**Background**
We make teaching kits and sell them through school suppliers. Pupils aged 12 and up learn to program movement, and they need a robot that moves by its shape alone. We want a caterpillar robot: a modular chain of three powered joints that crawls along a desk by passing a wave through its body, tethered to a PC and a bench supply.

**Goals**
- Crawl forward and backward on a smooth desk at 20 mm/s or more. It need not steer.
- Each joint swings 90° up and down from straight.
- Each joint survives being jammed by hand at 0.4 N m.
- Further modules can be added at either end, in line or at a quarter turn.
- Pupils put it together, and take modules apart again, with one straight screwdriver. Soldering stays with us.

**Constraints**
- Our course book fixes the geometry: 72 mm between joints, each joint midway between its module's end faces, and a frame 52 mm square in section. Screw heads, wiring and controller may stand outside it.
- No more than 400 g without tethers.
- Supply: 6 V, 18 W, from a barrel plug 5.5 x 2.5 mm. Our programming lead ends in a ten-way ribbon plug, staggered at 1.27 mm, and our serial lead in a three-way plug of 2.5 mm pitch.
- A reversed supply or a stalled joint must do no lasting harm.
- Somebody will walk into the tethers: a snag of 20 N must not reach the plugs.
- Dry classroom use.
- 100 robots a year, as a middle-priced kit. Schools buy several at once, so cost matters.
- We are a small sheet-metal and electronics shop. A run of this size cannot pay for dies or moulds, and our bending tools leave an inside radius of 2 mm.

**Design reasoning**

**What the joints must do**

The hardest steady load is the middle joint holding half the robot level. At the 400 g limit that is 0.2 kg x 9.81 x 54 mm = 0.106 N m. Small geared motors run hot if they hold much more than a third of their stall torque, so I want at least 0.32 N m of stall. A micro servo, at some 0.15 to 0.2 N m, would hold at more than half its stall. A gearmotor with its own encoder would do, but it adds parts, wires and a control loop to each joint. A standard hobby servo gives 0.4 N m and 315°/s at 6 V, with position control inside.

Speed is no trouble. With 40° swings and 120° between joints I expect about 58 mm a wave, an estimate to be tested. For 20 mm/s one wave may take 2.9 s, a peak of 40° x 2π / 2.9 s = 87°/s.

**Fitting a long servo into a short module**

The book puts the axis 36 mm from the end face. With 2 mm sheet the inside of the end plate is 34 mm away, but the servo's far lug reaches 37.35 mm from its shaft. Laid flat, it doesn't fit.

So the servo must slant, with its long end down. At 45° the far lug clears the end plate by 1.2 mm, but its lower corner hangs 32.8 mm under the axis. The frame's lower edges are the robot's feet, and the servo would touch the desk with them. At 32° that corner hangs 27.7 mm down. The upper corner now pokes 0.4 mm past the end face, so the body's end plate gets an 11 mm square window for it, and the neighbour a cross-shaped opening.

Even so, an axis in the middle of the section would leave the edges only 26 mm below it, above the lug. I raise the axis 7 mm. The edges then lie 33 mm down, and the servo plate, which hangs a little lower than the servo, is 5 mm clear with the chain straight.

**Two halves, three sheet pieces**

The head is a U that straddles the servo. Its far arm is screwed to the servo's horn. Hanging the head from the horn alone would put the chain's weight some 20 mm to one side of a small plastic bearing, so the near arm gets a false shaft: a brass bush of 7.3 mm in a 7.5 mm hole. The bush floats endwise, and only the horn sets the head's place along the axis.

The body needs an end plate, an arm for the false shaft, and a plate for the servo, which sits well in from the far side. Folded from the same blank, that plate would have to come out of the middle of the end plate, which I need for the coupling. So the body is two pieces. The pivot plate is an L of end plate and arm. The servo plate has a flange for two M3 screws and two tenons that stand in slots of the end plate, which put the shaft in line with the bush's hole.

All are 5052-H32 aluminium, 2 mm thick. M3 threads then get four turns; 1.5 mm sheet would give three. At 300 of each a year, laser cutting and the press brake suit them. Folds scatter, so the holes that must line up across one are made afterwards in a jig: the horn's seat with the false shaft's thread in the head, and the bush's reamed hole in the pivot plate. Paint is masked from the holes.

**When a pupil jams it**

A joint held at 0.4 N m loads the horn's three screws with 0.4 / (3 x 0.007) = 19 N each. The arms have windows between bars 7.5 mm wide. If one bar took the whole moment, 400 / (2 x 7.5² / 6) is 21 MPa.

The servo plate's flange is worse off. A jam at the end face, 36 mm out, is 11 N. If half of that passes through the servo, 34 mm from the flange, the moment there grows to 0.59 N m. Along an 18 mm fold that peaks at 6 x 590 / 18² = 10.9 N/mm, and with the nearer screw 7 mm away it bends the flange to 6 x 76 / 2² = 115 MPa, or more where the load crowds toward the screws. A push on the servo's side could send all 11 N that way, for 0.77 N m and about 150 MPa. The sheet yields at about 160 MPa. This is the frame's weak place.

**Coupling, folding and reaching the screws**

Modules join by four M3 screws, 32 mm apart across and 42 mm in height. They lie that far up and down so that a driver can pass the servo: the upper pair with the joint turned 60° down, the lower pair with it 45° up. Their threads are in the body's end plate. For a quarter turn it has the same pattern turned, also tapped M3; beside the fold a nut would have no room anyway.

At 90° down, the lower edges of a module's two end plates pass with 1 mm between them in each direction, and the head's near arm passes the body's fold at 0.6 mm. At 90° up, the neighbours come within 17 mm of the junction on either side. The controller sits over the first junction, so I make its board 30 mm wide, which leaves 2 mm each side.

**Controller and tethers**

One FR4 board serves three servos. In the gait I reckon on 0.3 A each, and at stall on 1 A each, 3 A in all, which is the supply's 18 W. Each servo has a resettable fuse that holds 0.5 A and trips by 1 A. The inlet has another, a transistor that blocks reversed polarity, and a clamp against too high a voltage. The servo plugs aren't keyed, but their supply pin is the middle one, so a plug turned round does no harm. There is no switch: pulling the supply plug stops the drives.

The board stands on 3 mm spacers on a folded carrier, held by the first junction's upper two screws. The carrier's tabs lie under the heads of these screws, inside the first module's head: behind the next end plate they would need threads of their own, and each screw would run through two. So the carrier's shelf bridges both end plates, 2 mm above their edges. The carrier's spine runs out past the servo leads' loops to a notched anchor, where all three tethers are tied down. A 20 N snag acts 28 mm from the nearer tab's centre on a spine 8 x 2 mm: 560 / 21.3 = 26 MPa sideways, 560 / 5.33 = 105 MPa upward. Upward, that tab carries 20 x 58 / 30 = 39 N, 14 mm from the spine's middle, which is at most 39 x 14 / 5 = 109 MPa in its fold, 7.5 mm wide. The 3.4 mm screw hole leaves 4.1 mm of that width: unless the screw's head relieves it, the tab sees 39 x 14 / 2.73 = 200 MPa there, and yields. The tie holds 80 N. All the ties are releasable, and we shorten them before packing, to a tail of 10 mm, as ties cut off in class would need snips.

Spare servo lead takes one turn round each of the first two servos. The loops over the first two joints stand free and give way as the joints fold.

**Building it**

The servo slides sideways into its plate's open slot, lead attached, and is screwed down by its lugs. It is driven to its centre before the horn goes on. With 25 teeth and six horn holes the steps are 360 / 150 = 2.4°, so at most 1.2° is left to trim in software. The pivot plate goes on next, then the head, with 1.7 mm to spare over servo and horn. The horn's screws and the bush go in from outside, and the flange screws are drawn up last, with the bush in place. Each module is tried alone before the three are joined. The controller, plugs and ties follow. The gait shakes everything, so every M3 screw has a locking patch. Nuts, 23 of them, would have to be held against it with a second tool, so the servo's lugs, the couplings and the board are screwed into threads in the sheet.

**Check against the brief**

- Joint spacing, axis midway, 52 mm frame: met.
- 90° each way: not yet met. The servo sweeps just 90° each way, so 1.2° of trim leaves 88.8° on one side; we need a servo with more sweep. The clearances are to be tested. On nominal sizes the rigid parts have 0.6 mm to spare down and 2 mm up, but 0.6 mm is thin for folded sheet, and the leads lie close to the folding neighbours.
- Mass: met, at an estimated 320 g against 400 g.
- 20 mm/s, forward and backward: to be tested, as grip on the desk decides the stride. The wave can run either way. I expect about 2 mm between servo and desk during the gait, so larger swings may scrape.
- 0.4 N m jam: to be tested. The flange is at 115 MPa, I have no figure for the pierced end plate behind it, and the servo's plastic gears are at their full stall torque. A push on the servo's side brings the flange to about 150 MPa, so it must be made stronger, and the end plate worked out, before release.
- Further modules, in line or at a quarter turn: met for the mechanical joint. The controller has outlets for three servos only, so more modules need a second one.
- 6 V, 18 W and our three leads: met in the gait, at 3 x 0.3 A x 6 V = 5.4 W. Three stalled servos take the whole 18 W until their fuses trip.
- Reversed supply and stall: to be tested. The transistor blocks a reversed supply on paper. A stall's 1 A only just reaches the fuse's trip, and a lesser overload may never trip it, so the fuse must be matched to the servo's heating.
- 20 N snag: to be tested. The carrier's fold holds, at 109 MPa upward, but its tab may yield at the screw hole and needs more section there. The leads are held in their tie by friction alone and might slip; if they do, the anchor needs a clamp.
- One screwdriver: met for the tools, with the threads' life to be tested. All 3 x 11 screws in the modules, 8 at the junctions and 3 in the board, 44 in all, are slotted. A 0.5 mm blade enters every slot, loosely in the M3 heads. There is no nut to hold, and the ties open by hand. How often pupils can undo four turns in aluminium has to be tested.
- Dry classroom, 2 mm bends: met. The sheet is painted, and every fold has that inside radius.
- Cost: not costed. Three standard servos, three sheet pieces a module and no dies help, but a middle price isn't shown until all pieces are priced for 100 robots.

design.py (build123d, millimetres) builds the pieces and their assembly, and ends with product, the parts list, where each made piece names the folder of its shop programs. Its other words: bodies: what moves as one, the first standing still; joins: how the copies of a body hold; joints: a tree, each at 0 in the pose drawn; cables: drawn only; order: each copy with the way it comes from, and how far; show: about six seconds of the product at work; in_place: wound, tied or threaded where it sits; yearly: how many are made in a year; spec: the ratings, loads, sizes and flows of such a product; drives: what moves each axis; balances: it walks, flies, swims or balances. Part 1 of 2:

FILE: design.py
"""Caterpillar robot of three MY1 modules: folded 2 mm aluminium, one hobby servo a module, one controller."""
import math

from build123d import *


# A module is drawn about its pivot: X along the chain, Y along the axis, Z up.
# Its body (pivot plate, servo plate, servo) lies toward -X, and its head toward +X. The servo drives the head's arm at +Y;
# the arm at -Y carries a false shaft, which turns in the pivot plate. Every arm has the horn's ring of holes.
SECTION = 52
PITCH = 72
SHEET = 2
BEND_R = 2  # inside
CORNER_R = 2
PIVOT_RISE = 7  # the axis lies above the middle of the section, which leaves room for the slanted servo
HALF = PITCH / 2
SIDE = SECTION / 2
TOP, BOTTOM = SIDE - PIVOT_RISE, -SIDE - PIVOT_RISE
FOLD = SHEET + BEND_R  # from the outer face of a wall to where its bend ends
ARM_ROOT = HALF - FOLD

# Arms
BOSS_R = 10
ARM_BAR = 7.5
WINDOW_X = 25
WINDOW_R = 1
CENTRE_HOLE = 7.5
RING_R = 7
RING_HOLE = 2.2
RING = range(0, 360, 60)
HORN_SCREWS = RING[::2]  # these three take the horn's screws, from outside the head's far arm
ARM_GAP = 1  # between the body's arm and the head's
HEAD_NEAR = -SIDE + SHEET + ARM_GAP  # outer face of the head's inner arm

# End faces
M3_CLEAR = 3.4
# The coupling holes lie so high and so low that a straight driver passes the servo of a finished module:
# the upper pair with the joint turned 60 degrees down, the lower pair with it turned 45 up.
COUPLING_WIDE, COUPLING_HIGH = 32, 42
CROSS_BAR = 20
CROSS_WIDE, CROSS_HIGH = 30, 40
LEAD_WINDOW, LEAD_WINDOW_AT = (10, 20), (-10, -11)  # in the body's end plate, for a servo plug
LUG_WINDOW, LUG_WINDOW_Z = 11, -14  # square, in the body's end plate, for the corner of the servo's far lug and its screw

# Servo, standard size, with its origin on the output's axis under the lugs
SERVO_SLANT = 32
SERVO_Y = 9  # the lugs' seat
CASE_LONG, CASE_WIDE = 40.4, 20
CASE_UP, CASE_DOWN = 10, 26.7
CASE_NOSE = 10.1  # from the axis to the nearer end
CASE_MID = CASE_NOSE - CASE_LONG / 2
CASE_SEAMS = (-1.5, -20)
LUG_SPAN, LUG_THICK, LUG_R = 54.5, 2.5, 1.6
LUG_PITCH = (49.5, 10)
LUG_HOLE = 4.4
COLLAR_D, COLLAR_HIGH = 13, 1.6
SPLINE_D, SPLINE_HIGH, SPLINE_TEETH = 5.9, 3.8, 25
GROOVE_DEEP, GROOVE_WIDE, GROOVE_LONG = 0.3, 0.3, 3.4
SPLINE_TOP = CASE_UP + COLLAR_HIGH + SPLINE_HIGH
SPLINE_TAPPED, SPLINE_SUNK = 4.8, 2
SPLINE_LEAD_IN = 0.4
LEAD_DROP = 22.7  # the lead leaves the case this far under the lugs
GROMMET = (2, 6, 3.5)
SERVO_STALL, SERVO_STEADY, SERVO_SPEED, SERVO_SWEEP = 0.4, 0.13, 315, 90  # N m, N m, degrees a second at 6 V; degrees each way

# Horn, in the servo's frame
HORN_D = 21
HORN_FACE = SIDE - SHEET - SERVO_Y
HORN_THICK = 1.7
HORN_HUB_D, HORN_LOW = 9, HORN_FACE - 2.5
HORN_PILOT = 7.2
HORN_SEAT = HORN_PILOT + 0.1  # in the head's far arm, in line with the false shaft's thread
HORN_TOP = SPLINE_TOP + 1.2
HORN_HOLE = 1.5  # as sold; the screws cut their own thread
HORN_BORE = 3.2

# Servo plate
PLATE_TOP = 18
PLATE_BACK = -HALF + SHEET  # the flange lies on the inside of the body's end plate
SLOT_PLAY = 0.15  # at each end of the servo's case, which is pushed home on the slot's floor
FINGER_LONG = 9.5  # beyond the slot
FLANGE_EDGE, FLANGE_LOW = -10.5, 0  # its free edge in Y, and its lower edge in Z
FLANGE_SCREWS = [(1, 4.5), (-6, 4.5)]  # Y, Z: tapped M3 in the flange; their heads lie in the neighbour's cross opening
TENONS = [(-19, -2), (-28, -23)]  # from and to in Z: they stand in slots of the end plate, and put the servo in line with the centre hole
TENON_PLAY, TENON_SHORT, TENON_LEAD_IN = 0.2, 0.2, 0.5  # in their slots; short of the end face; chamfer
SHOULDER_GAP = 0.5  # between the tenons, so that only the flange lies on the end plate
RELIEF = 2  # beside a bend
TIE_AT, TIE_HOLE = (-9, 12.5), 4  # for a cable tie

# False shaft, opposite the servo's output. It floats endwise in the centre hole: the horn alone sets the head's place along the axis.
BUSH_D = CENTRE_HOLE - 0.2  # the running play also takes up the folds' scatter
BUSH_LONG = SHEET + ARM_GAP
BUSH_BORE, BUSH_SINK = 3.2, 6.7  # the screw's cone centres the bush on the arm's thread, and its head lies just below the face
BUSH_CHAMFER = 0.3

# Fasteners: ISO 1207 slotted cheese heads, in threads in the sheet. The gait shakes them all, so each M3 screw has a locking patch
M3, M3_PITCH = 3, 0.5
TAPPING_D, TAPPING_PITCH, TAPPING_LONG, TAPPING_CLEAR = 2.2, 0.8, 4.5, 2.4  # ISO 1481 ST2.2, blunt
PAN_D, PAN_HIGH, PAN_SLOT = 4, 1.3, (0.5, 0.6)
SUNK_D, SUNK_HIGH, SUNK_SLOT = 5.5, 1.65, (0.8, 0.7)  # ISO 2009
CHEESE_D, CHEESE_HIGH, CHEESE_SLOT = 5.5, 2, (0.8, 0.9)
CENTRE, SHORT, KIT, LONG = 5, 6, 8, 10
WASHER_D, WASHER_THICK = 7, 0.5
SPACER_D, SPACER_BORE, SPACER_HIGH = 6, 3.2, 3

# Controller and its carrier, about the junction of the first two modules
BOARD_WIDE, BOARD_LONG, BOARD_THICK = 30, SECTION, 1.6  # narrow enough for both neighbours to fold up past it
BOARD_HOLES = [(11, -21), (11, 1), (-6, -4)]
BOARD_HOLE = 3.2
SHELF_Z = TOP + BEND_R  # the carrier's shelf bridges both end plates, and its tabs lie under the screw heads
BOARD_Z = SHELF_Z + SHEET + SPACER_HIGH
BOARD_TOP = BOARD_Z + BOARD_THICK
TAB_WIDE, TAB_Y = 7.5, 15  # set inward from their screws, clear of the fold of the head's near arm
TAB_ROOT = BEND_R - SHEET
SPINE_WIDE = 8
CARRIER_LONG = 50
TONGUE_WIDE = 2 * TAB_Y - TAB_WIDE - 2 * RELIEF
TONGUE_TIE = (-8.5, 4.5)  # hole for the tie that holds the first servo's lead
ANCHOR_AT = (11, 43)  # on the far end of the spine, beyond the servo leads' loops: all three tethers are tied down here
ANCHOR_WIDE, ANCHOR_LONG = 16, 10
ANCHOR_WAIST, ANCHOR_NOTCH = 13, 3  # the tie lies in a notch on each side
TETHER_SNAG = 20  # N

# Connectors
PIN_PITCH, PIN, PIN_HOLE, PIN_TAIL = 2.54, 0.64, 1, 3
CONTACT = PIN - 0.02  # the sprung contact in a plug
JACK_AT = (-10.3, -12.6)  # DC barrel socket 5.5 x 2.5, centre plus
JACK_WIDE, JACK_HIGH, JACK_FRONT, JACK_BACK, JACK_AXIS, JACK_TAIL = 9, 11, 13.7, 0.8, 6.5, 3.5
JACK_TAGS = [(0, 0, 0), (0, -6, 0), (4.7, -3, 90)]
BARREL_D, BARREL_PIN, BARREL_LONG = 5.5, 2.5, 9.5
DC_GRIP_D, DC_GRIP_LONG, DC_BOOT = 9, 11, 16
BOOT_RISE = 15  # the plug is turned so that its lead passes over the serial plug
DC_FACE = -JACK_FRONT - 0.5
SERIAL_AT = (2, -16.8)  # JST XH, three ways, side entry
XH_PITCH, XH_WIDE, XH_HIGH, XH_AXIS = 2.5, 9.9, 6.1, 3.3
XH_BACK, XH_FLOOR, XH_MOUTH, XH_MATED = 2.2, 4.2, 9.2, 12  # from the row of pins toward -Y
RIBBON_AT = (6.5, -10.5)  # Micro-MaTch pattern: ten ways, staggered, keyed by a peg through the board
MATCH_LONG, MATCH_WIDE, MATCH_HIGH, MATCH_MATED, MATCH_CABLE, MATCH_HOLE = 14.7, 5.2, 4, 7.8, 6.5, 0.8
PEG_AT, PEG_D, PEG_HOLE = (-7.1, 0.5), 1.1, 1.5
SERVO_HEADERS = [(-9.5, 7.9), (0, 7.9), (9.5, 7.9)]  # angled pin headers, 1 x 3: the plugs lie on the board and end at its edge
HEADER_BACK, HEADER_OUT, PLUG_LONG = 1.5, 6, 14
PLUG_END = HEADER_BACK + PIN_PITCH + PLUG_LONG

# Cables
WIRE_D, RIBBON_PITCH, RIBBON_WAYS, SUPPLY_D, SERIAL_D = 1.3, 1.27, 10, 3, 2.5
LEAD_WIDE = 3 * WIRE_D
TIE_WIDE, TIE_THICK, TIE_HEAD, TIE_TAIL = 2.5, 1, (5, 3.6, 4.7), 10
TIE_SEAT = math.sqrt(TIE_HOLE ** 2 - TIE_WIDE ** 2) / 2  # from the centre of a tie's hole to where the strap bears

TAIL_SLOPE, REAR_SLOPE, FRONT_SLOPE = 25, 4, -19.5
GAIT_AMPLITUDE, GAIT_STEP = 40, 120  # about 58 mm a cycle; the sign of the step sets the direction


def sin(angle):
    return math.sin(math.radians(angle))


def cos(angle):
    return math.cos(math.radians(angle))


def slanted(along, across):
    """X and Z in the module of a place along and across the servo."""
    return along * cos(SERVO_SLANT) - across * sin(SERVO_SLANT), along * sin(SERVO_SLANT) + across * cos(SERVO_SLANT)


def side_plane(y):
    """X and Z at that Y; its normal is -Y."""
    return Plane.XZ.offset(-y)


COUPLING_HOLES = [(y * COUPLING_WIDE / 2, z * COUPLING_HIGH / 2 - PIVOT_RISE) for z in (-1, 1) for y in (-1, 1)]
# The same pattern at a quarter turn. In the body's end plate both are tapped M3, so that no nut has to be held
QUARTER_HOLES = [(y * COUPLING_HIGH / 2, z * COUPLING_WIDE / 2 - PIVOT_RISE) for z in (-1, 1) for y in (-1, 1)]
LUG_HOLES = [(CASE_MID + u * LUG_PITCH[0] / 2, v * LUG_PITCH[1] / 2) for u in (-1, 1) for v in (-1, 1)]
HORN_HOLES = [(RING_R * cos(angle), RING_R * sin(angle)) for angle in HORN_SCREWS]
PLAIN_RING = RING[1::2]
TAB_HOLE_Z = COUPLING_HIGH / 2 - PIVOT_RISE
TAB_LOW = TAB_HOLE_Z - TAB_WIDE / 2


# ---------------------------------------------------------------- outlines of the sheet pieces

def arm_outline(way, ring):
    """An arm in X and Z, from its bend to the boss. way: -1 on the body, 1 on the head. ring: the angles of its small holes."""
    corners = []
    for z, turn in ((TOP, way), (BOTTOM, -way)):
        angle = math.degrees(math.atan2(z, way * ARM_ROOT)) + turn * math.degrees(math.acos(BOSS_R / math.hypot(ARM_ROOT, z)))
        corners.append(((way * ARM_ROOT, z), (BOSS_R * cos(angle), BOSS_R * sin(angle)), angle))
    (top, top_touch, top_angle), (low, low_touch, low_angle) = corners
    window = [(way * x, (BOSS_R - ARM_BAR - way * x * cos(angle)) / sin(angle)) for x, angle in ((WINDOW_X, top_angle), (0, top_angle), (0, low_angle), (WINDOW_X, low_angle))]
    with BuildSketch() as opening:
        Polygon(*window[::way], align=None)
        Circle(BOSS_R, mode=Mode.SUBTRACT)
        fillet(opening.vertices().filter_by(lambda v: abs(v.Y) > 1), WINDOW_R)
    with BuildSketch() as arm:
        with BuildLine():
            Polyline(top_touch, top, low, low_touch)
            ThreePointArc(low_touch, (-way * BOSS_R, 0), top_touch)
        make_face()
        add(opening.sketch, mode=Mode.SUBTRACT)
        with Locations(*[(way * RING_R * cos(angle), RING_R * sin(angle)) for angle in ring]):
            Circle(RING_HOLE / 2, mode=Mode.SUBTRACT)
    return arm.sketch


def body_end_outline():
    """The body's end plate in Y and Z, from its bend to its free edge."""
    with BuildSketch() as end:
        with Locations((FOLD / 2, -PIVOT_RISE)):
            Rectangle(SECTION - FOLD, SECTION)
        fillet(end.vertices().group_by(Axis.X)[-1], CORNER_R)
        with Locations(LEAD_WINDOW_AT):
            RectangleRounded(*LEAD_WINDOW, CORNER_R, mode=Mode.SUBTRACT)
        with Locations((SERVO_Y, LUG_WINDOW_Z)):
            RectangleRounded(LUG_WINDOW, LUG_WINDOW, CORNER_R / 2, mode=Mode.SUBTRACT)
        for low, high in TENONS:
            with Locations((SERVO_Y - SHEET / 2, (low + high) / 2)):
                Rectangle(SHEET + TENON_PLAY, high - low + TENON_PLAY, mode=Mode.SUBTRACT)
        with Locations(*COUPLING_HOLES):
            Circle(M3 / 2, mode=Mode.SUBTRACT)
        with Locations(*FLANGE_SCREWS):
            Circle(M3_CLEAR / 2, mode=Mode.SUBTRACT)
    return end.sketch


def head_end_outline():
    """The head's end plate in Y and Z, between its two bends, with the cross opening."""
    with BuildSketch() as cross:
        with Locations((0, -PIVOT_RISE)):
            Rectangle(CROSS_WIDE, CROSS_BAR)
            Rectangle(CROSS_BAR, CROSS_HIGH)
        fillet(cross.vertices(), CORNER_R / 2)
    with BuildSketch() as end:
        with Locations(((HEAD_NEAR + SIDE) / 2, -PIVOT_RISE)):
            Rectangle(SIDE - HEAD_NEAR - 2 * FOLD, SECTION)
        add(cross.sketch, mode=Mode.SUBTRACT)
    return end.sketch


def servo_plate_outline():
    """The servo plate in X and Z. The servo lies in an open slot between two fingers that carry its lugs; the far finger has the tenons."""
    near, far, side = CASE_NOSE + SLOT_PLAY, CASE_NOSE - CASE_LONG - SLOT_PLAY, CASE_WIDE / 2
    root, back, end, tip = PLATE_BACK + FOLD, PLATE_BACK + SHOULDER_GAP, TENON_SHORT - HALF, near + FINGER_LONG
    (upper_low, upper_high), (lower_low, lower_high) = TENONS
    top_end = ((tip - PLATE_TOP * sin(SERVO_SLANT)) / cos(SERVO_SLANT), PLATE_TOP)
    heel = ((side + lower_low * cos(SERVO_SLANT)) / sin(SERVO_SLANT), lower_low)
    round_corners = [top_end, slanted(tip, -side), heel]
    mouth, floor = ([slanted(along, across) for along in (far, near)] for across in (-side, side))
    with BuildSketch() as plate:
        Polygon((root, PLATE_TOP), (root, upper_high), (end, upper_high), (end, upper_low), (back, upper_low), (back, lower_high), (end, lower_high), (end, lower_low),
                heel, mouth[0], *floor, mouth[1], slanted(tip, -side), top_end, align=None)
        for corners, radius in ((round_corners, CORNER_R), (mouth, CORNER_R / 2), (floor, CORNER_R / 4)):
            fillet([v for v in plate.vertices() if any(math.dist((v.X, v.Y), c) < 0.01 for c in corners)], radius)
        chamfer(plate.vertices().group_by(Axis.X)[0], TENON_LEAD_IN)
        with Locations((root, FLANGE_LOW - RELIEF / 2)):
            Circle(RELIEF / 2, mode=Mode.SUBTRACT)  # bend relief
        with Locations(*[slanted(*hole) for hole in LUG_HOLES]):
            Circle(M3 / 2, mode=Mode.SUBTRACT)
        with Locations(TIE_AT):
            Circle(TIE_HOLE / 2, mode=Mode.SUBTRACT)
    return plate.sketch


def flange_outline():
    """The servo plate's flange in Y and Z."""
    with BuildSketch() as flange:
        with Locations((FLANGE_EDGE, FLANGE_LOW)):
            Rectangle(SERVO_Y - FOLD - FLANGE_EDGE, PLATE_TOP - FLANGE_LOW, align=Align.MIN)
        fillet(flange.vertices().group_by(Axis.X)[0], CORNER_R)
    return flange.sketch


def shelf_outline():
    """The carrier's shelf in X and Y: a spine with the roots of two tabs and the tethers' anchor, and a tongue that lies across the junction."""
    spine = BOARD_WIDE / 2 - SPINE_WIDE
    with BuildSketch() as shelf:
        with Locations((spine, -CARRIER_LONG / 2)):
            Rectangle(BOARD_WIDE / 2 - spine, CARRIER_LONG / 2 + ANCHOR_AT[1], align=Align.MIN)
        Rectangle(BOARD_WIDE, TONGUE_WIDE)
        fillet(shelf.vertices().filter_by(lambda v: v.X < 0 or v.Y < 0.01 - CARRIER_LONG / 2), CORNER_R)
        with Locations(ANCHOR_AT):
            RectangleRounded(ANCHOR_WIDE, ANCHOR_LONG, CORNER_R)
            with GridLocations(ANCHOR_WAIST + ANCHOR_NOTCH, 0, 2, 1):
                Rectangle(ANCHOR_NOTCH, ANCHOR_NOTCH, mode=Mode.SUBTRACT)
        with Locations((TAB_ROOT, -TAB_Y), (TAB_ROOT, TAB_Y)):
            Rectangle(spine - TAB_ROOT, TAB_WIDE, align=(Align.MIN, Align.CENTER))
        with Locations(*BOARD_HOLES):
            Circle(M3 / 2, mode=Mode.SUBTRACT)
        with Locations(TONGUE_TIE):
            Circle(TIE_HOLE / 2, mode=Mode.SUBTRACT)
    return shelf.sketch


def tab_outline():
    """One of the carrier's tabs in Y and Z."""
    with BuildSketch() as tab:
        with Locations((0, TAB_LOW)):
            Rectangle(TAB_WIDE, SHELF_Z - BEND_R - TAB_LOW, align=(Align.CENTER, Align.MIN))
        fillet(tab.vertices().group_by(Axis.Y)[0], CORNER_R)
    return tab.sketch


def bend_section(centre, x_way, y_way):
    """The section of a square bend: the quarter of a ring that lies toward x_way and y_way."""
    with BuildSketch() as bend:
        with Locations(centre):
            Circle(FOLD)
            Circle(BEND_R, mode=Mode.SUBTRACT)
        with Locations((centre[0] + x_way * FOLD, centre[1] + y_way * FOLD)):
            Rectangle(2 * FOLD, 2 * FOLD, mode=Mode.INTERSECT)
    return bend.sketch


# ---------------------------------------------------------------- made pieces

def make_pivot_plate():
    with BuildPart() as plate:
        extrude(Plane.YZ.offset(-HALF) * body_end_outline(), SHEET, dir=(1, 0, 0))
        extrude(Plane.XY.offset(BOTTOM) * bend_section((-ARM_ROOT, FOLD - SIDE), -1, -1), SECTION, dir=(0, 0, 1))
        extrude(side_plane(-SIDE) * arm_outline(-1, RING), SHEET, dir=(0, 1, 0))
        with Locations(side_plane(-SIDE)):
            Hole(CENTRE_HOLE / 2, SHEET)
        with Locations(Plane.YZ.offset(-HALF)), Locations(*QUARTER_HOLES):
            Hole(M3 / 2, FOLD)
    return plate.part


def make_servo_plate():
    with BuildPart() as plate:
        extrude(side_plane(SERVO_Y) * servo_plate_outline(), SHEET, dir=(0, -1, 0))
        extrude(Plane.XY.offset(FLANGE_LOW) * bend_section((PLATE_BACK + FOLD, SERVO_Y - FOLD), -1, 1), PLATE_TOP - FLANGE_LOW, dir=(0, 0, 1))
        extrude(Plane.YZ.offset(PLATE_BACK) * flange_outline(), SHEET, dir=(1, 0, 0))
        with Locations(Plane.YZ.offset(PLATE_BACK + SHEET)), Locations(*FLANGE_SCREWS):
            Hole(M3 / 2, SHEET)
    return plate.part


def make_head():
    with BuildPart() as head:
        extrude(Plane.YZ.offset(HALF) * head_end_outline(), SHEET, dir=(-1, 0, 0))
        for y, way in ((HEAD_NEAR + FOLD, -1), (SIDE - FOLD, 1)):
            extrude(Plane.XY.offset(BOTTOM) * bend_section((ARM_ROOT, y), 1, way), SECTION, dir=(0, 0, 1))
        extrude(side_plane(HEAD_NEAR) * arm_outline(1, RING), SHEET, dir=(0, 1, 0))
        extrude(side_plane(SIDE) * arm_outline(1, PLAIN_RING), SHEET, dir=(0, -1, 0))  # carries the horn
        with Locations(side_plane(HEAD_NEAR)):
            Hole(M3 / 2, SHEET)  # tapped, for the false shaft
        with Locations(side_plane(SIDE - SHEET)):
            Hole(HORN_SEAT / 2, SHEET)
            with Locations(*HORN_HOLES):
                Hole(TAPPING_CLEAR / 2, SHEET)
        with Locations(Plane.YZ.offset(HALF)), Locations(*COUPLING_HOLES):
            Hole(M3_CLEAR / 2, SHEET)
    return head.part


def make_board_carrier():
    with BuildPart() as carrier:
        extrude(Plane.XY.offset(SHELF_Z) * shelf_outline(), SHEET, dir=(0, 0, 1))
        for side in (-1, 1):
            extrude(side_plane(side * TAB_Y) * bend_section((TAB_ROOT, SHELF_Z - BEND_R), -1, 1), TAB_WIDE / 2, both=True)
            extrude(Plane.YZ.offset(-2 * SHEET) * Pos(side * TAB_Y, 0) * tab_outline(), SHEET, dir=(1, 0, 0))
            with Locations(Plane.YZ.offset(-SHEET)), Locations((side * COUPLING_WIDE / 2, TAB_HOLE_Z)):
                Hole(M3_CLEAR / 2, SHEET)
    return carrier.part


def make_pivot_bush():
    """Goes in from outside, through the pivot plate in which it turns, and is screwed to the head's inner arm."""
    with BuildPart() as bush:
        Cylinder(BUSH_D / 2, BUSH_LONG, align=(Align.CENTER, Align.CENTER, Align.MIN))
        chamfer(bush.edges().group_by(Axis.Z)[0], BUSH_CHAMFER)
        with Locations((0, 0, BUSH_LONG)):
            CounterSinkHole(BUSH_BORE / 2, BUSH_SINK / 2, counter_sink_angle=90)
    return bush.part


RIBBON_PINS = [((k - (RIBBON_WAYS - 1) / 2) * RIBBON_PITCH, (k % 2 - 0.5) * PIN_PITCH) for k in range(RIBBON_WAYS)]
SERIAL_PINS = [(k * XH_PITCH, 0) for k in (-1, 0, 1)]
HEADER_PINS = [(k * PIN_PITCH, 0) for k in (-1, 0, 1)]


def make_controller_board():
    with BuildPart() as board:
        with BuildSketch():
            RectangleRounded(BOARD_WIDE, BOARD_LONG, CORNER_R)
            with Locations(*BOARD_HOLES):
                Circle(BOARD_HOLE / 2, mode=Mode.SUBTRACT)
            for places, pins, d in (([RIBBON_AT], RIBBON_PINS, MATCH_HOLE), ([RIBBON_AT], [PEG_AT], PEG_HOLE),
                                    ([SERIAL_AT], SERIAL_PINS, PIN_HOLE), (SERVO_HEADERS, HEADER_PINS, PIN_HOLE)):
                with Locations(*places), Locations(*pins):
                    Circle(d / 2, mode=Mode.SUBTRACT)
            for x, y, turn in JACK_TAGS:
                with Locations((JACK_AT[0] + x, JACK_AT[1] + y)):
                    SlotOverall(3, PIN_HOLE, rotation=turn, mode=Mode.SUBTRACT)
        extrude(amount=BOARD_THICK)
    return board.part


# ---------------------------------------------------------------- bought pieces

ON_BASE = (Align.CENTER, Align.CENTER, Align.MIN)
HANGING = (Align.CENTER, Align.CENTER, Align.MAX)
TOWARD_NEAR = (Align.CENTER, Align.MAX, Align.CENTER)


def make_servo_case():
    """Holds the motor, four spur stages, the potentiometer and the amplifier."""
    with BuildPart() as case:
        with BuildSketch(Plane.XY.offset(-CASE_DOWN)), Locations((CASE_MID, 0)):
            RectangleRounded(CASE_LONG, CASE_WIDE, 1)
        extrude(amount=CASE_DOWN + CASE_UP)
        with Locations(Location((CASE_NOSE - CASE_LONG, 0, CASE_UP), (0, -35, 0))):
            Box(16, CASE_WIDE + 2, 5, mode=Mode.SUBTRACT)  # the top cap slopes over the motor
        for z in CASE_SEAMS:
            with BuildSketch(Plane.XY.offset(z)), Locations((CASE_MID, 0)):
                Rectangle(CASE_LONG + 1, CASE_WIDE + 1)
                RectangleRounded(CASE_LONG - 0.5, CASE_WIDE - 0.5, 1, mode=Mode.SUBTRACT)
            extrude(amount=0.25, mode=Mode.SUBTRACT)
        with BuildSketch():
            with Locations((CASE_MID, 0)):
                RectangleRounded(LUG_SPAN, CASE_WIDE, LUG_R)
            with Locations(*LUG_HOLES):
                Circle(LUG_HOLE / 2, mode=Mode.SUBTRACT)
        extrude(amount=LUG_THICK)
        with BuildSketch(Plane.XZ), Locations((CASE_MID, LUG_THICK)):  # a rib on each lug
            Trapezoid(LUG_SPAN - 1, 2.5, 22, align=(Align.CENTER, Align.MIN))
        extrude(amount=0.7, both=True)
        with Locations((0, 0, CASE_UP)):
            Cylinder(COLLAR_D / 2, COLLAR_HIGH, align=ON_BASE)
            with Locations((-8, 0)):
                Cylinder(5, COLLAR_HIGH, align=ON_BASE)  # over the third gear
        with Locations((0, 0, CASE_UP + COLLAR_HIGH)):
            Hole(SPLINE_D / 2 + 0.04, SPLINE_SUNK)  # the output's plain bearing
        with Locations((CASE_MID, 0, -CASE_DOWN)), GridLocations(CASE_LONG - 5.4, CASE_WIDE - 5.4, 2, 2):  # four long case screws
            Cylinder(2, 1.5, align=ON_BASE, mode=Mode.SUBTRACT)
            with Locations((0, 0, 0.3)):
                Cylinder(1.6, 1.2, align=ON_BASE)
                Box(2.2, 0.5, 1.2, mode=Mode.SUBTRACT)
                Box(0.5, 2.2, 1.2, mode=Mode.SUBTRACT)
        with Locations((CASE_NOSE, 0, -LEAD_DROP)):
            Box(*GROMMET, align=(Align.MIN, Align.CENTER, Align.CENTER))
    return case.part


def make_servo_output():
    """The 25-tooth spline of a standard servo."""
    with BuildPart() as output:
        with Locations((0, 0, SPLINE_TOP)):
            Cylinder(SPLINE_D / 2, SPLINE_HIGH + SPLINE_SUNK, align=HANGING)
            chamfer(output.edges().group_by(Axis.Z)[-1], SPLINE_LEAD_IN)
            with PolarLocations(SPLINE_D / 2, SPLINE_TEETH):
                Box(2 * GROOVE_DEEP, GROOVE_WIDE, GROOVE_LONG, align=HANGING, mode=Mode.SUBTRACT)
            Hole(M3 / 2, SPLINE_TAPPED)
    return output.part


def make_servo_horn():
    with BuildPart() as horn:
        with Locations((0, 0, HORN_FACE)):
            Cylinder(HORN_D / 2, HORN_THICK, align=HANGING)
            Cylinder(HORN_HUB_D / 2, HORN_FACE - HORN_LOW, align=HANGING)
            Cylinder(HORN_PILOT / 2, HORN_TOP - HORN_FACE, align=ON_BASE)
        chamfer(horn.edges().group_by(Axis.Z)[-1], 0.3)
        with BuildSketch(Plane.XY.offset(SPLINE_TOP)):  # socket for the 25-tooth spline
            Circle(SPLINE_D / 2 + 0.01)
            with PolarLocations(SPLINE_D / 2, SPLINE_TEETH):
                Rectangle(2 * GROOVE_DEEP - 0.04, GROOVE_WIDE - 0.02, mode=Mode.SUBTRACT)
        extrude(amount=-SPLINE_HIGH, mode=Mode.SUBTRACT)
        with Locations((0, 0, HORN_LOW)):
            Cone(SPLINE_D / 2 + SPLINE_LEAD_IN, 0, SPLINE_D / 2 + SPLINE_LEAD_IN, align=ON_BASE, mode=Mode.SUBTRACT)  # lead-in
        Hole(HORN_BORE / 2)
        with PolarLocations(RING_R, len(RING)):
            Hole(HORN_HOLE / 2)
    return horn.part


def make_screw(length, washer=0):
    """M3, slotted cheese head, on a captive washer of that thickness."""
    with BuildPart() as screw:
        with Locations((0, 0, washer)):
            Cylinder(CHEESE_D / 2, CHEESE_HIGH, align=ON_BASE)
            fillet(screw.edges().group_by(Axis.Z)[-1], 0.4)
            Cylinder(M3 / 2, length, align=HANGING)
            chamfer(screw.edges().group_by(Axis.Z)[0], 0.35)
        with Locations((0, 0, washer + CHEESE_HIGH)):
            Box(CHEESE_D + 1, *CHEESE_SLOT, align=HANGING, mode=Mode.SUBTRACT)
        if washer:
            Cylinder(WASHER_D / 2, washer, align=ON_BASE)
    return screw.part


def make_pivot_screw():
    """M3, slotted countersunk head, with its origin in the head's face."""
    cone = (SUNK_D - M3) / 2
    with BuildPart() as screw:
        Cylinder(M3 / 2, SHORT, align=HANGING)
        chamfer(screw.edges().group_by(Axis.Z)[0], 0.35)
        Cylinder(SUNK_D / 2, SUNK_HIGH - cone, align=HANGING)
        with Locations((0, 0, -SUNK_HIGH)):
            Cone(M3 / 2, SUNK_D / 2, cone, align=ON_BASE)
        Box(SUNK_D + 1, *SUNK_SLOT, align=HANGING, mode=Mode.SUBTRACT)
    return screw.part


def make_horn_screw():
    """Tapping screw, slotted pan head."""
    with BuildPart() as screw:
        Cylinder(PAN_D / 2, PAN_HIGH, align=ON_BASE)
        fillet(screw.edges().group_by(Axis.Z)[-1], 0.6)
        Cylinder(TAPPING_D / 2, TAPPING_LONG, align=HANGING)
        chamfer(screw.edges().group_by(Axis.Z)[0], 0.4)
        with Locations((0, 0, PAN_HIGH)):
            Box(PAN_D + 1, *PAN_SLOT, align=HANGING, mode=Mode.SUBTRACT)
    return screw.part


def make_spacer():
    with BuildPart() as spacer:
        Cylinder(SPACER_D / 2, SPACER_HIGH, align=ON_BASE)
        chamfer(spacer.edges().filter_by(GeomType.CIRCLE), 0.2)
        Hole(SPACER_BORE / 2)
    return spacer.part


def make_power_socket():
    """Stands on the board at z = 0; the plug enters from -Y."""
    with BuildPart() as socket:
        with BuildSketch(side_plane(JACK_BACK)):
            Rectangle(JACK_WIDE, JACK_AXIS, align=(Align.CENTER, Align.MIN))
            with Locations((0, JACK_AXIS)):
                Circle(4)
        extrude(amount=JACK_FRONT + JACK_BACK)
        with BuildSketch(side_plane(-JACK_FRONT)):
            Rectangle(JACK_WIDE, JACK_HIGH, align=(Align.CENTER, Align.MIN))
        extrude(amount=-3.5)
        with BuildSketch(side_plane(-JACK_FRONT)), Locations((0, JACK_AXIS)):
            Circle(3.2)
            Circle(BARREL_PIN / 2, mode=Mode.SUBTRACT)
        extrude(amount=-BARREL_LONG, mode=Mode.SUBTRACT)
        with Locations(*[Location((x, y, 2), (0, 0, turn)) for x, y, turn in JACK_TAGS]):
            Box(2.4, 0.5, JACK_TAIL + 2, align=HANGING)
    return socket.part


BOOT = Location((0, DC_FACE - DC_GRIP_LONG / 2, JACK_AXIS), (0, 90 - BOOT_RISE, 0))  # in the socket's frame: Z runs out along the lead


def make_power_plug():
    """Angled barrel plug, in its socket's frame; the lead leaves toward +X through a moulded boot."""
    with BuildPart() as plug:
        with BuildSketch(side_plane(DC_FACE)), Locations((0, JACK_AXIS)):
            Circle(DC_GRIP_D / 2)
        extrude(amount=DC_GRIP_LONG)
        fillet(plug.edges().group_by(Axis.Y)[0], 2)
        with BuildSketch(side_plane(DC_FACE)), Locations((0, JACK_AXIS)):
            Circle(BARREL_D / 2)
            Circle(BARREL_PIN / 2 - 0.01, mode=Mode.SUBTRACT)
        extrude(amount=-BARREL_LONG)
        with Locations(BOOT):
            Cone(3.4, 2.1, DC_BOOT, align=ON_BASE)
    return plug.part


def make_serial_socket():
    """Stands on the board at z = 0; the plug enters from -Y."""
    with BuildPart() as socket:
        with Locations((0, -XH_BACK, XH_HIGH / 2)):
            Box(XH_WIDE, XH_MOUTH - XH_BACK, XH_HIGH, align=TOWARD_NEAR)
        with Locations((0, -XH_FLOOR, XH_HIGH / 2)):
            Box(XH_WIDE - 1.7, XH_MOUTH, XH_HIGH - 1.8, align=TOWARD_NEAR, mode=Mode.SUBTRACT)
        with Locations((0, -XH_FLOOR - 1, XH_HIGH)), GridLocations(2 * XH_PITCH, 0, 2, 1):
            Box(1.4, XH_MOUTH, 2, align=TOWARD_NEAR, mode=Mode.SUBTRACT)  # keyways
        with GridLocations(XH_WIDE - 0.7, 0, 2, 1):
            Box(0.7, 2 * XH_BACK, XH_AXIS, align=ON_BASE)  # feet
        with Locations((0, 0, XH_AXIS)), Locations(*SERIAL_PINS):
            Box(PIN, PIN, PIN)
            Box(PIN, PIN, PIN_TAIL + XH_AXIS, align=HANGING)
            Box(PIN, XH_MOUTH - 0.5, PIN, align=TOWARD_NEAR)
    return socket.part


def make_serial_plug():
    """In its socket's frame."""
    with BuildPart() as plug:
        with Locations((0, -XH_FLOOR, XH_HIGH / 2)):
            Box(XH_WIDE - 1.8, XH_MATED - XH_FLOOR, XH_HIGH - 1.9, align=TOWARD_NEAR)
        with Locations((0, 1 - XH_MATED, XH_HIGH / 2)):
            Box(XH_WIDE, 1, XH_HIGH - 1.2, align=TOWARD_NEAR)  # grip
        with Locations((0, -XH_FLOOR - 1.5, XH_HIGH - 0.7)), GridLocations(2 * XH_PITCH, 0, 2, 1):
            Box(1, XH_MATED - XH_FLOOR - 1.5, 1, align=TOWARD_NEAR)  # keys
        with Locations((0, 0, XH_AXIS)), Locations(*SERIAL_PINS):
            Box(CONTACT, XH_MOUTH, CONTACT, align=TOWARD_NEAR, mode=Mode.SUBTRACT)
    return plug.part


def make_ribbon_socket():
    with BuildPart() as socket:
        Box(MATCH_LONG, MATCH_WIDE, MATCH_HIGH, align=ON_BASE)
        with Locations(PEG_AT):
            Hole(PEG_HOLE / 2)
        with Locations(*RIBBON_PINS):
            Box(0.5, 0.3, PIN_TAIL, align=HANGING)
        with Locations((0, 0, 1)), Locations(*RIBBON_PINS):
            Box(CONTACT, CONTACT, MATCH_HIGH, align=ON_BASE, mode=Mode.SUBTRACT)
    return socket.part


def make_ribbon_plug():
    """In its socket's frame; the ribbon leaves toward +Y."""
    with BuildPart() as plug:
        with Locations((0, 0, MATCH_MATED)):
            Box(MATCH_LONG + 1, MATCH_WIDE, MATCH_MATED - MATCH_HIGH, align=HANGING)
        with Locations((0, 0, MATCH_CABLE)), GridLocations(0, MATCH_WIDE, 1, 2):
            Box(RIBBON_WAYS * RIBBON_PITCH + 0.5, 1, 1.4, mode=Mode.SUBTRACT)  # where the ribbon is pressed in
        with Locations((0, 0, MATCH_HIGH)):
            with Locations(*RIBBON_PINS):
                Box(PIN, PIN, MATCH_HIGH - 1.3, align=HANGING)
            with Locations(PEG_AT):
                Cylinder(PEG_D / 2, MATCH_HIGH + BOARD_THICK, align=HANGING)
    return plug.part


def make_servo_header():
    """Stands on the board at z = 0; its pins point to +Y."""
    with BuildPart() as header:
        with Locations((0, HEADER_BACK + PIN_PITCH / 2)):
            Box(3 * PIN_PITCH, PIN_PITCH, PIN_PITCH, align=ON_BASE)
        with Locations((0, 0, PIN_PITCH / 2)), Locations(*HEADER_PINS):
            Box(PIN, PIN, PIN)
            Box(PIN, PIN, PIN_TAIL + PIN_PITCH / 2, align=HANGING)
            Box(PIN, HEADER_BACK + PIN_PITCH + HEADER_OUT, PIN, align=(Align.CENTER, Align.MIN, Align.CENTER))
    return header.part


def make_servo_plug():
    """In its header's frame. The bare pins don't key it, but the supply is the middle one, so a plug turned round does no harm."""
    from_face = (Align.CENTER, Align.MIN, Align.CENTER)
    with BuildPart() as plug:
        with Locations((0, HEADER_BACK + PIN_PITCH, PIN_PITCH / 2)):
            Box(3 * PIN_PITCH + 0.2, PLUG_LONG, PIN_PITCH, align=from_face)
            with Locations((-1.5 * PIN_PITCH - 0.2, 0)):
                Box(0.8, PLUG_LONG - 4, 0.8, align=from_face)  # polarity rib on the signal side
            with Locations(*HEADER_PINS):
                Box(CONTACT, HEADER_OUT + 1, CONTACT, align=from_face, mode=Mode.SUBTRACT)
                with Locations((0, 7.5, PIN_PITCH / 2)):
                    Box(1.6, 4, 0.6, align=from_face, mode=Mode.SUBTRACT)  # the contacts' latches
    return plug.part


def cable_tie(bundle):
    """A releasable tie drawn tight round a section in X and Y, with its ratchet head and its short tail toward +Y."""
    with BuildPart() as tie:
        with BuildSketch():
            add(offset(bundle, TIE_THICK, mode=Mode.PRIVATE))
            add(bundle, mode=Mode.SUBTRACT)
        extrude(amount=TIE_WIDE / 2, both=True)
        with Locations((0, bundle.bounding_box().max.Y)):
            Box(*TIE_HEAD, align=(Align.CENTER, Align.MIN, Align.CENTER))
            Box(TIE_THICK, TIE_HEAD[1] + TIE_TAIL, TIE_WIDE, align=(Align.CENTER, Align.MIN, Align.CENTER))
    return tie.part


def make_lead_tie():
    """Round the edge of the carrier's tongue and the first lead, which lies flat under it."""
    half = (BOARD_WIDE / 2 + TONGUE_TIE[0] - TIE_SEAT) / 2
    with BuildSketch() as bundle:
        Polygon((-half, 0), (-half, -SHEET), (half, -SHEET), (half, 0), (LEAD_WIDE / 2, WIRE_D), (-LEAD_WIDE / 2, WIRE_D), align=None)
    return cable_tie(bundle.sketch)


def make_bundle_tie():
    """Through the servo plate's hole, and round the two leads that stand side by side on its top edge."""
    with BuildSketch() as bundle:
        low = TIE_AT[1] + TIE_SEAT - PLATE_TOP
        Polygon((low, SHEET / 2), (low, -SHEET / 2), (0, -WIRE_D), (LEAD_WIDE, -WIRE_D), (LEAD_WIDE, WIRE_D), (0, WIRE_D), align=None)
    return cable_tie(bundle.sketch)


def make_tether_tie():
    """Round the anchor's waist, the ribbon that lies flat on it, and the two round leads on the ribbon."""
    half, top = ANCHOR_WAIST / 2, RIBBON_PITCH + SUPPLY_D
    with BuildSketch() as bundle:
        Polygon((-half, RIBBON_PITCH), (-half, -SHEET), (half, -SHEET), (half, RIBBON_PITCH), (SERIAL_D, top), (-SUPPLY_D, top), align=None)
    return cable_tie(bundle.sketch)

# ---------------------------------------------------------------- places

MODULES = range(3)
AXES = [Vector(0, 0, HALF * sin(TAIL_SLOPE) - BOTTOM * cos(TAIL_SLOPE))]
for slope in (REAR_SLOPE, FRONT_SLOPE):
    AXES.append(AXES[-1] + Vector(cos(slope), 0, sin(slope)) * PITCH)
NOSE_SLOPE = math.degrees(math.atan2(-BOTTOM, ARM_ROOT) - math.asin(AXES[2].Z / math.hypot(ARM_ROOT, BOTTOM)))
SLOPES = [TAIL_SLOPE, REAR_SLOPE, FRONT_SLOPE, NOSE_SLOPE]
BENT = [SLOPES[k + 1] - SLOPES[k] for k in MODULES]  # each joint's angle from straight, upward
LINKS = ["tail", "rear link", "front link", "nose"]

BODY = [Location(AXES[k], (0, -SLOPES[k], 0)) for k in MODULES]
HEAD = [Location(AXES[k], (0, -SLOPES[k + 1], 0)) for k in MODULES]
SERVO = Plane((0, SERVO_Y, 0), x_dir=(cos(SERVO_SLANT), 0, sin(SERVO_SLANT)), z_dir=(0, 1, 0)).location
HORN = Plane((0, SERVO_Y, 0), x_dir=(1, 0, 0), z_dir=(0, 1, 0)).location
JUNCTION = [HEAD[k] * Pos(HALF, 0, 0) for k in (0, 1)]
DECK = JUNCTION[0] * Pos(0, 0, BOARD_TOP)
TO_TAIL, TO_NEAR, TO_FAR = Rot(0, -90, 0), Rot(90, 0, 0), Rot(-90, 0, 0)
LEAD_TIE_AT = Vector((TONGUE_TIE[0] - TIE_SEAT - BOARD_WIDE / 2) / 2, TONGUE_TIE[1], SHELF_Z)
BUNDLE_TIE_AT = Vector(TIE_AT[0], SERVO_Y - SHEET / 2, PLATE_TOP)
PIVOT_SCREW_Y = HEAD_NEAR - BUSH_LONG + (BUSH_SINK - M3) / 2 - SUNK_HIGH
ANCHOR = JUNCTION[0] * Pos(*ANCHOR_AT, SHELF_Z + SHEET)
PLUG_BOOT = DECK * Pos(*JACK_AT) * BOOT
# The upper two screws of the first junction also hold the board carrier.
COUPLINGS = [JUNCTION[k] * Pos(0, y, z) for k in (0, 1) for y, z in COUPLING_HOLES if k or z < 0]
CARRIER_SCREWS = [JUNCTION[0] * Pos(0, y, z) for y, z in COUPLING_HOLES if z > 0]

if __name__ == "__main__":
    pivot_plate, servo_plate, head, bush = make_pivot_plate(), make_servo_plate(), make_head(), make_pivot_bush()
    case, output, horn, horn_screw = make_servo_case(), make_servo_output(), make_servo_horn(), make_horn_screw()
    pivot_screw, centre_screw, kit_screw, long_screw = make_pivot_screw(), *(make_screw(length) for length in (CENTRE, KIT, LONG))
    lug_screw, spacer, servo_header, servo_plug = make_screw(KIT, WASHER_THICK), make_spacer(), make_servo_header(), make_servo_plug()
    assembly = Compound(children=[
        *[at * pivot_plate for at in BODY],  # Pivot plate
        *[at * servo_plate for at in BODY],  # Servo plate
        *[at * head for at in HEAD],  # Head
        *[at * SERVO * case for at in BODY],  # Servo case
        *[at * HORN * output for at in HEAD],  # Servo output
        *[at * HORN * horn for at in HEAD],  # Servo horn
        *[at * HORN * Pos(0, 0, HORN_TOP) * centre_screw for at in HEAD],  # Centre screw
        *[at * HORN * Pos(u, v, HORN_FACE + SHEET) * horn_screw for at in HEAD for u, v in HORN_HOLES],  # Horn screw
        *[at * Pos(0, HEAD_NEAR, 0) * TO_NEAR * bush for at in HEAD],  # Pivot bush
        *[at * Pos(0, PIVOT_SCREW_Y, 0) * TO_NEAR * pivot_screw for at in HEAD],  # Pivot screw
        *[at * SERVO * Pos(u, v, LUG_THICK) * lug_screw for at in BODY for u, v in LUG_HOLES],  # Lug screw
        *[at * Pos(-HALF, y, z) * TO_TAIL * kit_screw for at in BODY for y, z in FLANGE_SCREWS],  # Flange screw
        *[at * Pos(-SHEET, 0, 0) * TO_TAIL * kit_screw for at in COUPLINGS],  # Coupling screw
        JUNCTION[0] * make_board_carrier(),  # Board carrier-1
        *[at * Pos(-2 * SHEET, 0, 0) * TO_TAIL * long_screw for at in CARRIER_SCREWS],  # Carrier screw
        JUNCTION[0] * Pos(0, 0, BOARD_Z) * make_controller_board(),  # Controller board-1
        *[JUNCTION[0] * Pos(x, y, SHELF_Z + SHEET) * spacer for x, y in BOARD_HOLES],  # Spacer
        *[DECK * Pos(x, y) * long_screw for x, y in BOARD_HOLES],  # Board screw
        DECK * Pos(*JACK_AT) * make_power_socket(),  # Power socket-1
        DECK * Pos(*JACK_AT) * make_power_plug(),  # Power plug-1
        DECK * Pos(*SERIAL_AT) * make_serial_socket(),  # Serial socket-1
        DECK * Pos(*SERIAL_AT) * make_serial_plug(),  # Serial plug-1
        DECK * Pos(*RIBBON_AT) * make_ribbon_socket(),  # Ribbon socket-1
        DECK * Pos(*RIBBON_AT) * make_ribbon_plug(),  # Ribbon plug-1
        *[DECK * Pos(*at) * servo_header for at in SERVO_HEADERS],  # Servo header
        *[DECK * Pos(*at) * servo_plug for at in SERVO_HEADERS],  # Servo plug
        JUNCTION[0] * Pos(LEAD_TIE_AT) * TO_FAR * make_lead_tie(),  # Lead tie-1
        BODY[1] * Pos(BUNDLE_TIE_AT) * TO_TAIL * make_bundle_tie(),  # Bundle tie-1
        ANCHOR * TO_NEAR * make_tether_tie(),  # Tether tie-1
    ])


# ---------------------------------------------------------------- product

def copies(name, module, each=1):
    """The copies of a piece that belong to one module."""
    return [f"{name}-{module * each + k + 1}" for k in range(each)]


def way(frame, *direction):
    """A direction in a link's frame, as it lies in the product."""
    return list((frame * Pos(*direction)).position - frame.position)


def body_half(k):
    return [*(c for name in ("Pivot plate", "Servo plate", "Servo case") for c in copies(name, k)), *copies("Lug screw", k, 4), *copies("Flange screw", k, 2)]


def head_half(k):
    names = ("Head", "Servo output", "Servo horn", "Centre screw", "Pivot bush", "Pivot screw")
    return [*(c for name in names for c in copies(name, k)), *copies("Horn screw", k, len(HORN_SCREWS))]


def put(names, frame, *direction, travel=30):
    return {"put": names, "from": way(frame, *direction), "travel": travel}


def module_group(k):
    """One module, built and tried by itself.

    The servo is driven to its centre before the horn goes on. Its 25 teeth and the horn's six holes give steps of 2.4 degrees: the horn takes the tooth
    that puts a hole square to the end plate. The head then passes over servo and horn with 1.7 to spare. The flange screws are drawn up once the bush is in.
    """
    body, head, servo = BODY[k], HEAD[k], BODY[k] * SERVO
    pilot, under_servo = HORN_TOP - HORN_FACE, SERVO_Y - CASE_DOWN - HEAD_NEAR - SHEET
    return {"group": f"module {k + 1}", "steps": [
        {"put": copies("Servo plate", k)},
        put(copies("Servo case", k) + copies("Servo output", k), servo, 0, 1, 0, travel=40),
        put(copies("Lug screw", k, 4), body, 0, 1, 0),
        put(copies("Servo horn", k), head, 0, 1, 0),
        put(copies("Pivot plate", k), body, -1, 0, 0, travel=60),
        put(copies("Flange screw", k, 2), body, -1, 0, 0),
        {"put": copies("Head", k), "path": [way(head, 0, (pilot + under_servo) / 2, 0), way(head, 60, 0, 0)]},
        put(copies("Horn screw", k, len(HORN_SCREWS)) + copies("Centre screw", k), head, 0, 1, 0),
        put(copies("Pivot bush", k), head, 0, -1, 0),
        put(copies("Pivot screw", k), head, 0, -1, 0)]}


def coupling_steps(k, numbers, side):
    """A pair of screws at the junction ahead of module k, from above (side 1) or below (-1)."""
    return [{"put": [f"Coupling screw-{n}" for n in numbers], "path": [way(HEAD[k], -LONG, 0, 0), way(HEAD[k], 0, 0, side * 30)]}]


def gait(phase):
    """The joints at one moment of the body wave: a sine for each, a step in phase apart."""
    return {f"J{k + 1}": round(GAIT_AMPLITUDE * sin(phase + k * GAIT_STEP) - BENT[k], 1) for k in MODULES}


def flat_cable(d, finishes, stations):
    """Wires side by side through stations (link, frame, place, direction, across); the largest component of across is the pitch in diameters."""
    wires = []
    for k, finish in enumerate(finishes):
        aside = (k - (len(finishes) - 1) / 2) * d
        through = []
        for link, frame, place, direction, across in stations:
            ahead, across = Vector(direction).normalized(), Vector(across)
            square = (across - ahead * across.dot(ahead)).normalized() * max(map(abs, across))
            through.append([link, list((frame * Pos(Vector(place) + square * aside)).position), way(frame, *ahead)])
        wires.append({"d": d, "finish": finish, "through": through})
    return wires


def round_cable(d, finish, stations):
    return {"d": d, "finish": finish, "through": [[link, list((frame * Pos(place)).position), way(frame, *Vector(direction).normalized())] for link, frame, place, direction in stations]}


def servo_lead(k, stations, bow, aside, low):
    """White signal, red supply and black ground: from the servo's grommet through the stations, and round the board's far edge into its plug.

    bow: the loop's crown, from the plug in X. aside and low: where it comes out under the board, from the plug in X and from the board's top in Z.
    """
    x, y, z = SERVO_HEADERS[k][0], SERVO_HEADERS[k][1] + PLUG_END, PIN_PITCH / 2
    grommet = (LINKS[k], BODY[k] * SERVO, (CASE_NOSE + GROMMET[0], 0, -LEAD_DROP), (1, 0, 0), (0, 1, 0))
    turn = (z - low) / 2
    plug = [("rear link", DECK, (x + aside, y + 2, low), ((bow - aside) / turn, 1, 0), (1, 0, 0)),
            ("rear link", DECK, (x + bow, y + 2 + turn, low + turn), (-aside / 15, 0, 1), (1.1, 0, 0)),
            ("rear link", DECK, (x, y, z), (0, -1, 0), (1.5, 0, 0))]
    return flat_cable(WIRE_D, ("white plastic", "#8a1c1c plastic", "black plastic"), [grommet, *stations, *plug])


def spare_turn(k):
    """One turn of spare lead round a servo's case. It hangs slack under the arm, and stays clear of the desk in the gait."""
    path = [((19, 7.5, 0), (0, 1, 0)), ((8, 15.5, -0.5), (-1, 0.1, 0)), ((-16, 15.5, -1), (-1, -0.08, 0)), ((-27.5, 12.5, 0), (-1, -0.45, 0)),
            ((-32.3, 4, 0.5), (0, -1, 0)), ((-32.2, -7, 0.5), (0, -1, 0)), ((-27, -12, 0.5), (1, 0, 0)), ((-8, -11.5, 0.5), (1, 0, 0))]
    return [(LINKS[k], BODY[k] * SERVO * Pos(0, 0, -LEAD_DROP), place, direction, (0, 0, -1)) for place, direction in path]


def through_bundle_tie(side):
    return [("rear link", BODY[1], BUNDLE_TIE_AT + Vector(end * TIE_WIDE, side * WIRE_D, LEAD_WIDE) / 2, (-1, 0, 0), (0, 0, 1)) for end in (1, -1)]


# Each lead is tied on the rear link, where no neighbour sweeps.
DESK = Location()
UP, ALONG, ACROSS = (0, 0, 1), (1, 0, 0), (0, 1, 0)
UNDER_TONGUE = LEAD_TIE_AT - Vector(0, 0, WIRE_D / 2)
LEAD_1 = [*spare_turn(0),
          ("tail", BODY[0], (4, -14, 17), (1, -0.2, 0.7), (0, -1, 0)),
          ("rear link", HEAD[0], (13, -18, 25.5), (1, -0.1, 0), (0, -1, 0)),
          ("rear link", HEAD[0], (22.3, -14.5, 21.3), (0.4, 0.8, -0.45), (1, -0.6, 0)),
          ("rear link", JUNCTION[0], UNDER_TONGUE - Vector(0, 13.5, 0), ACROSS, ALONG),
          ("rear link", JUNCTION[0], UNDER_TONGUE, ACROSS, ALONG),
          ("rear link", JUNCTION[0], UNDER_TONGUE + Vector(0, 17, 0), ACROSS, ALONG)]
LEAD_2 = [*spare_turn(1),
          ("rear link", BODY[1], (5, -13, 16.5), (1, 0, 0.7), (0, -1, 0)),
          ("rear link", BODY[1], (10, -8, 24), (0, 1, 0.8), (1, -0.4, 0.5)),
          ("rear link", BODY[1], (2, 2.5, 23), (-0.8, 0.8, -0.45), UP),
          *through_bundle_tie(-1),
          ("rear link", BODY[1], (-18, 12.5, 19), (-0.5, 1, -0.5), UP),
          ("rear link", BODY[1], (-24.5, 21, 13), (-0.9, 1, -0.1), (0.7, 0.5, 0.7))]
LEAD_3 = [("front link", BODY[2], (13, -13.5, 14), (-0.3, 0, 1), (1, 0, 0.3)),
          ("front link", BODY[2], (2, -12.5, 17.5), (-1, 0, -0.5), UP),
          ("front link", BODY[2], (-22, -12, 1.5), (-1, 0, -0.65), UP),
          ("front link", BODY[2], (-HALF, -11.5, -4), (-1, 0, 0), UP),
          ("front link", HEAD[1], (25, -11, 9), (-0.15, 0.1, 1), ALONG),
          ("rear link", BODY[1], (21, 0, 32), (-0.3, 0.5, 1), (1, 0, 0.3)),
          ("rear link", BODY[1], (13, 6, 40), (-1, 0.4, 0), UP),
          ("rear link", BODY[1], (4, 9, 29), (-0.5, 0, -1), (-1, 0, 0.5)),
          *through_bundle_tie(1),
          ("rear link", BODY[1], (-17, 13.5, 19.3), (-0.4, 1, -0.35), UP),
          ("rear link", BODY[1], (-21, 21, 16.3), (-0.8, 1, -0.1), (0.7, 0.5, 0.5))]


def over_anchor(x, z, *across):
    """Through the tethers' tie."""
    return [("rear link", ANCHOR, (x, end * TIE_WIDE / 2, z), ACROSS, *across) for end in (-1, 1)]


# The three tethers cross the board, clear of both neighbours' swing, with slack to pull their plugs. They are tied down on the carrier, so no plug takes their pull.
RIBBON = [("rear link", DECK, (RIBBON_AT[0], RIBBON_AT[1] + MATCH_WIDE / 2 - 0.5, MATCH_CABLE), ACROSS, ALONG),
          ("rear link", DECK, (RIBBON_AT[0], 2, MATCH_CABLE), ACROSS, ALONG),
          ("rear link", DECK, (RIBBON_AT[0] + 2.5, 26, 4.5), (0.12, 1, -0.33), (1, -0.12, 0)),
          *over_anchor(0, RIBBON_PITCH / 2, ALONG),
          ("rear link", DESK, (47, 53, 72.5), (0.35, 1, 0.1), (1, -0.35, 0)),
          ("rear link", DESK, (54, 62, 77), (0.8, 0.7, 1), (1, -0.6, -0.3)),
          ("rear link", DESK, (62, 70, 81), (0.8, 1, -0.1), (1, -0.7, -0.1)),
          ("rear link", DESK, (68, 81, 70), (0.35, 0.6, -1), (1, -0.6, 0)),
          ("rear link", DESK, (78, 94, 51), (0.7, 1, -0.6), (1, -0.6, 0)),
          ("rear link", DESK, (96, 122, 38), (0.4, 1, -0.45), (1, -0.4, 0)),
          ("rear link", DESK, (113, 195, RIBBON_PITCH / 2), ACROSS, ALONG)]
SUPPLY = [("rear link", PLUG_BOOT, (0, 0, DC_BOOT), (0, 0, 1)),
          ("rear link", DECK, (14.2, -23, 12), (0, 1, -0.05)),
          ("rear link", DECK, (10.5, 4, 9.6), (-0.12, 1, -0.03)),
          ("rear link", DECK, (9.5, 26, 7.2), (0, 1, -0.45)),
          *over_anchor(-SUPPLY_D / 2, RIBBON_PITCH + SUPPLY_D / 2),
          ("rear link", ANCHOR, (-11.5, 11, 3.2), (-1, 0, -0.1)),
          ("rear link", DESK, (-20, 58, 49), (-1, 0.05, -0.25)),
          ("rear link", DESK, (-116, 58, 31), (-1, 0, -0.35)),
          ("rear link", DESK, (-180, 50, SUPPLY_D / 2), (-1, -0.1, 0))]
SERIAL = [("rear link", DECK, (SERIAL_AT[0], SERIAL_AT[1] - XH_MATED, XH_AXIS), (0, -1, 0)),
          ("rear link", DECK, (9.8, -37, XH_AXIS), ALONG),
          ("rear link", DECK, (17.2, -28.5, XH_AXIS), (-0.15, 1, 0)),
          ("rear link", DECK, (15.7, -14, XH_AXIS), (0, 1, 0.05)),
          ("rear link", DECK, (15.3, 2, 8.3), (-0.08, 1, 0.25)),
          ("rear link", DECK, (12.5, 26, 7), (-0.05, 1, -0.45)),
          *over_anchor(SERIAL_D / 2, RIBBON_PITCH + SERIAL_D / 2),
          ("rear link", ANCHOR, (-11, 14.5, 4), (-1, 0.1, -0.1)),
          ("rear link", DESK, (-6, 62, 56), (-1, 0.05, -0.15)),
          ("rear link", DESK, (-45, 62, 55), (-1, 0, -0.1)),
          ("rear link", DESK, (-96, 42, 36), (-0.8, -0.7, -0.7)),
          ("rear link", DESK, (-118, 12, SERIAL_D / 2), (-1, -0.6, 0))]

# Rails: VM, 6 V 3 A from a bench supply, by the black lead (2 x 0.5 mm2) into J1, through the resettable fuse F1 (holds 1.5 A, trips by 3 A)
#        and Q1, which blocks a reversed supply; D3 clamps one that is too high, and trips F1.
#        +5V, 30 mA from the regulator U2, for the controller U1. There is no switch: pulling the plug stops the drives.
# Servos 1, 2 and 3 (0.3 A each in the gait, 1 A at stall; driver and potentiometer inside) take VM through the resettable fuses F2, F3 and F4
# (hold 0.5 A, trip by 1 A), and ground and their pulses, from J4, J5 and J6, each by its own lead.
# The pale lead carries the serial line, at 5 V levels, from a PC's adapter to J2; the blue ribbon carries the programming lines, between grounds, to J3.
CABLES = [*servo_lead(0, LEAD_1, -1.5, -3, -8.1), *servo_lead(1, LEAD_2, -1, 4, -13.5), *servo_lead(2, LEAD_3, -5.3, -1.5, -9.5),
          *flat_cable(RIBBON_PITCH, ["#7486c4 plastic"] * RIBBON_WAYS, RIBBON),
          round_cable(SUPPLY_D, "black rubber", SUPPLY), round_cable(SERIAL_D, "#b9b7a8 plastic", SERIAL)]


def m3_screw(length, finish, washer=0):
    return {"bought": f"ISO1207 M3x{length} slotted cheese head screw, with locking patch" + (" and captive washer" if washer else ""), "material": "steel", "finish": finish,
            "threads": [{"male": True, "d": M3, "pitch": M3_PITCH, "from": [0, 0, 0], "to": [0, 0, washer - length]}]}


PAINT = "#a9aaa3 paint"
ALLOY = "aluminium 5052-H32"
SERVO_UNIT = "hobby servo standard 40 g, plastic gears, 0.4 N m"

product = {
    "name": "Caterpillar robot of three MY1 modules",
    "yearly": 100,
    "pieces": {
        "Pivot plate": {"folder": "pivot_plate", "material": ALLOY, "finish": PAINT,
                        "threads": [{"male": False, "d": M3, "pitch": M3_PITCH, "from": [-HALF, y, z], "to": [PLATE_BACK, y, z]} for y, z in COUPLING_HOLES + QUARTER_HOLES]},
        "Servo plate": {"folder": "servo_plate", "material": ALLOY, "finish": PAINT,
                        "threads": [*[{"male": False, "d": M3, "pitch": M3_PITCH, "from": [PLATE_BACK, y, z], "to": [PLATE_BACK + SHEET, y, z]} for y, z in FLANGE_SCREWS],
                                    *[{"male": False, "d": M3, "pitch": M3_PITCH, "from": [x, SERVO_Y, z], "to": [x, SERVO_Y - SHEET, z]} for x, z in (slanted(*hole) for hole in LUG_HOLES)]]},
        "Head": {"folder": "head", "material": ALLOY, "finish": PAINT,
                 "threads": [{"male": False, "d": M3, "pitch": M3_PITCH, "from": [0, HEAD_NEAR, 0], "to": [0, HEAD_NEAR + SHEET, 0]}]},
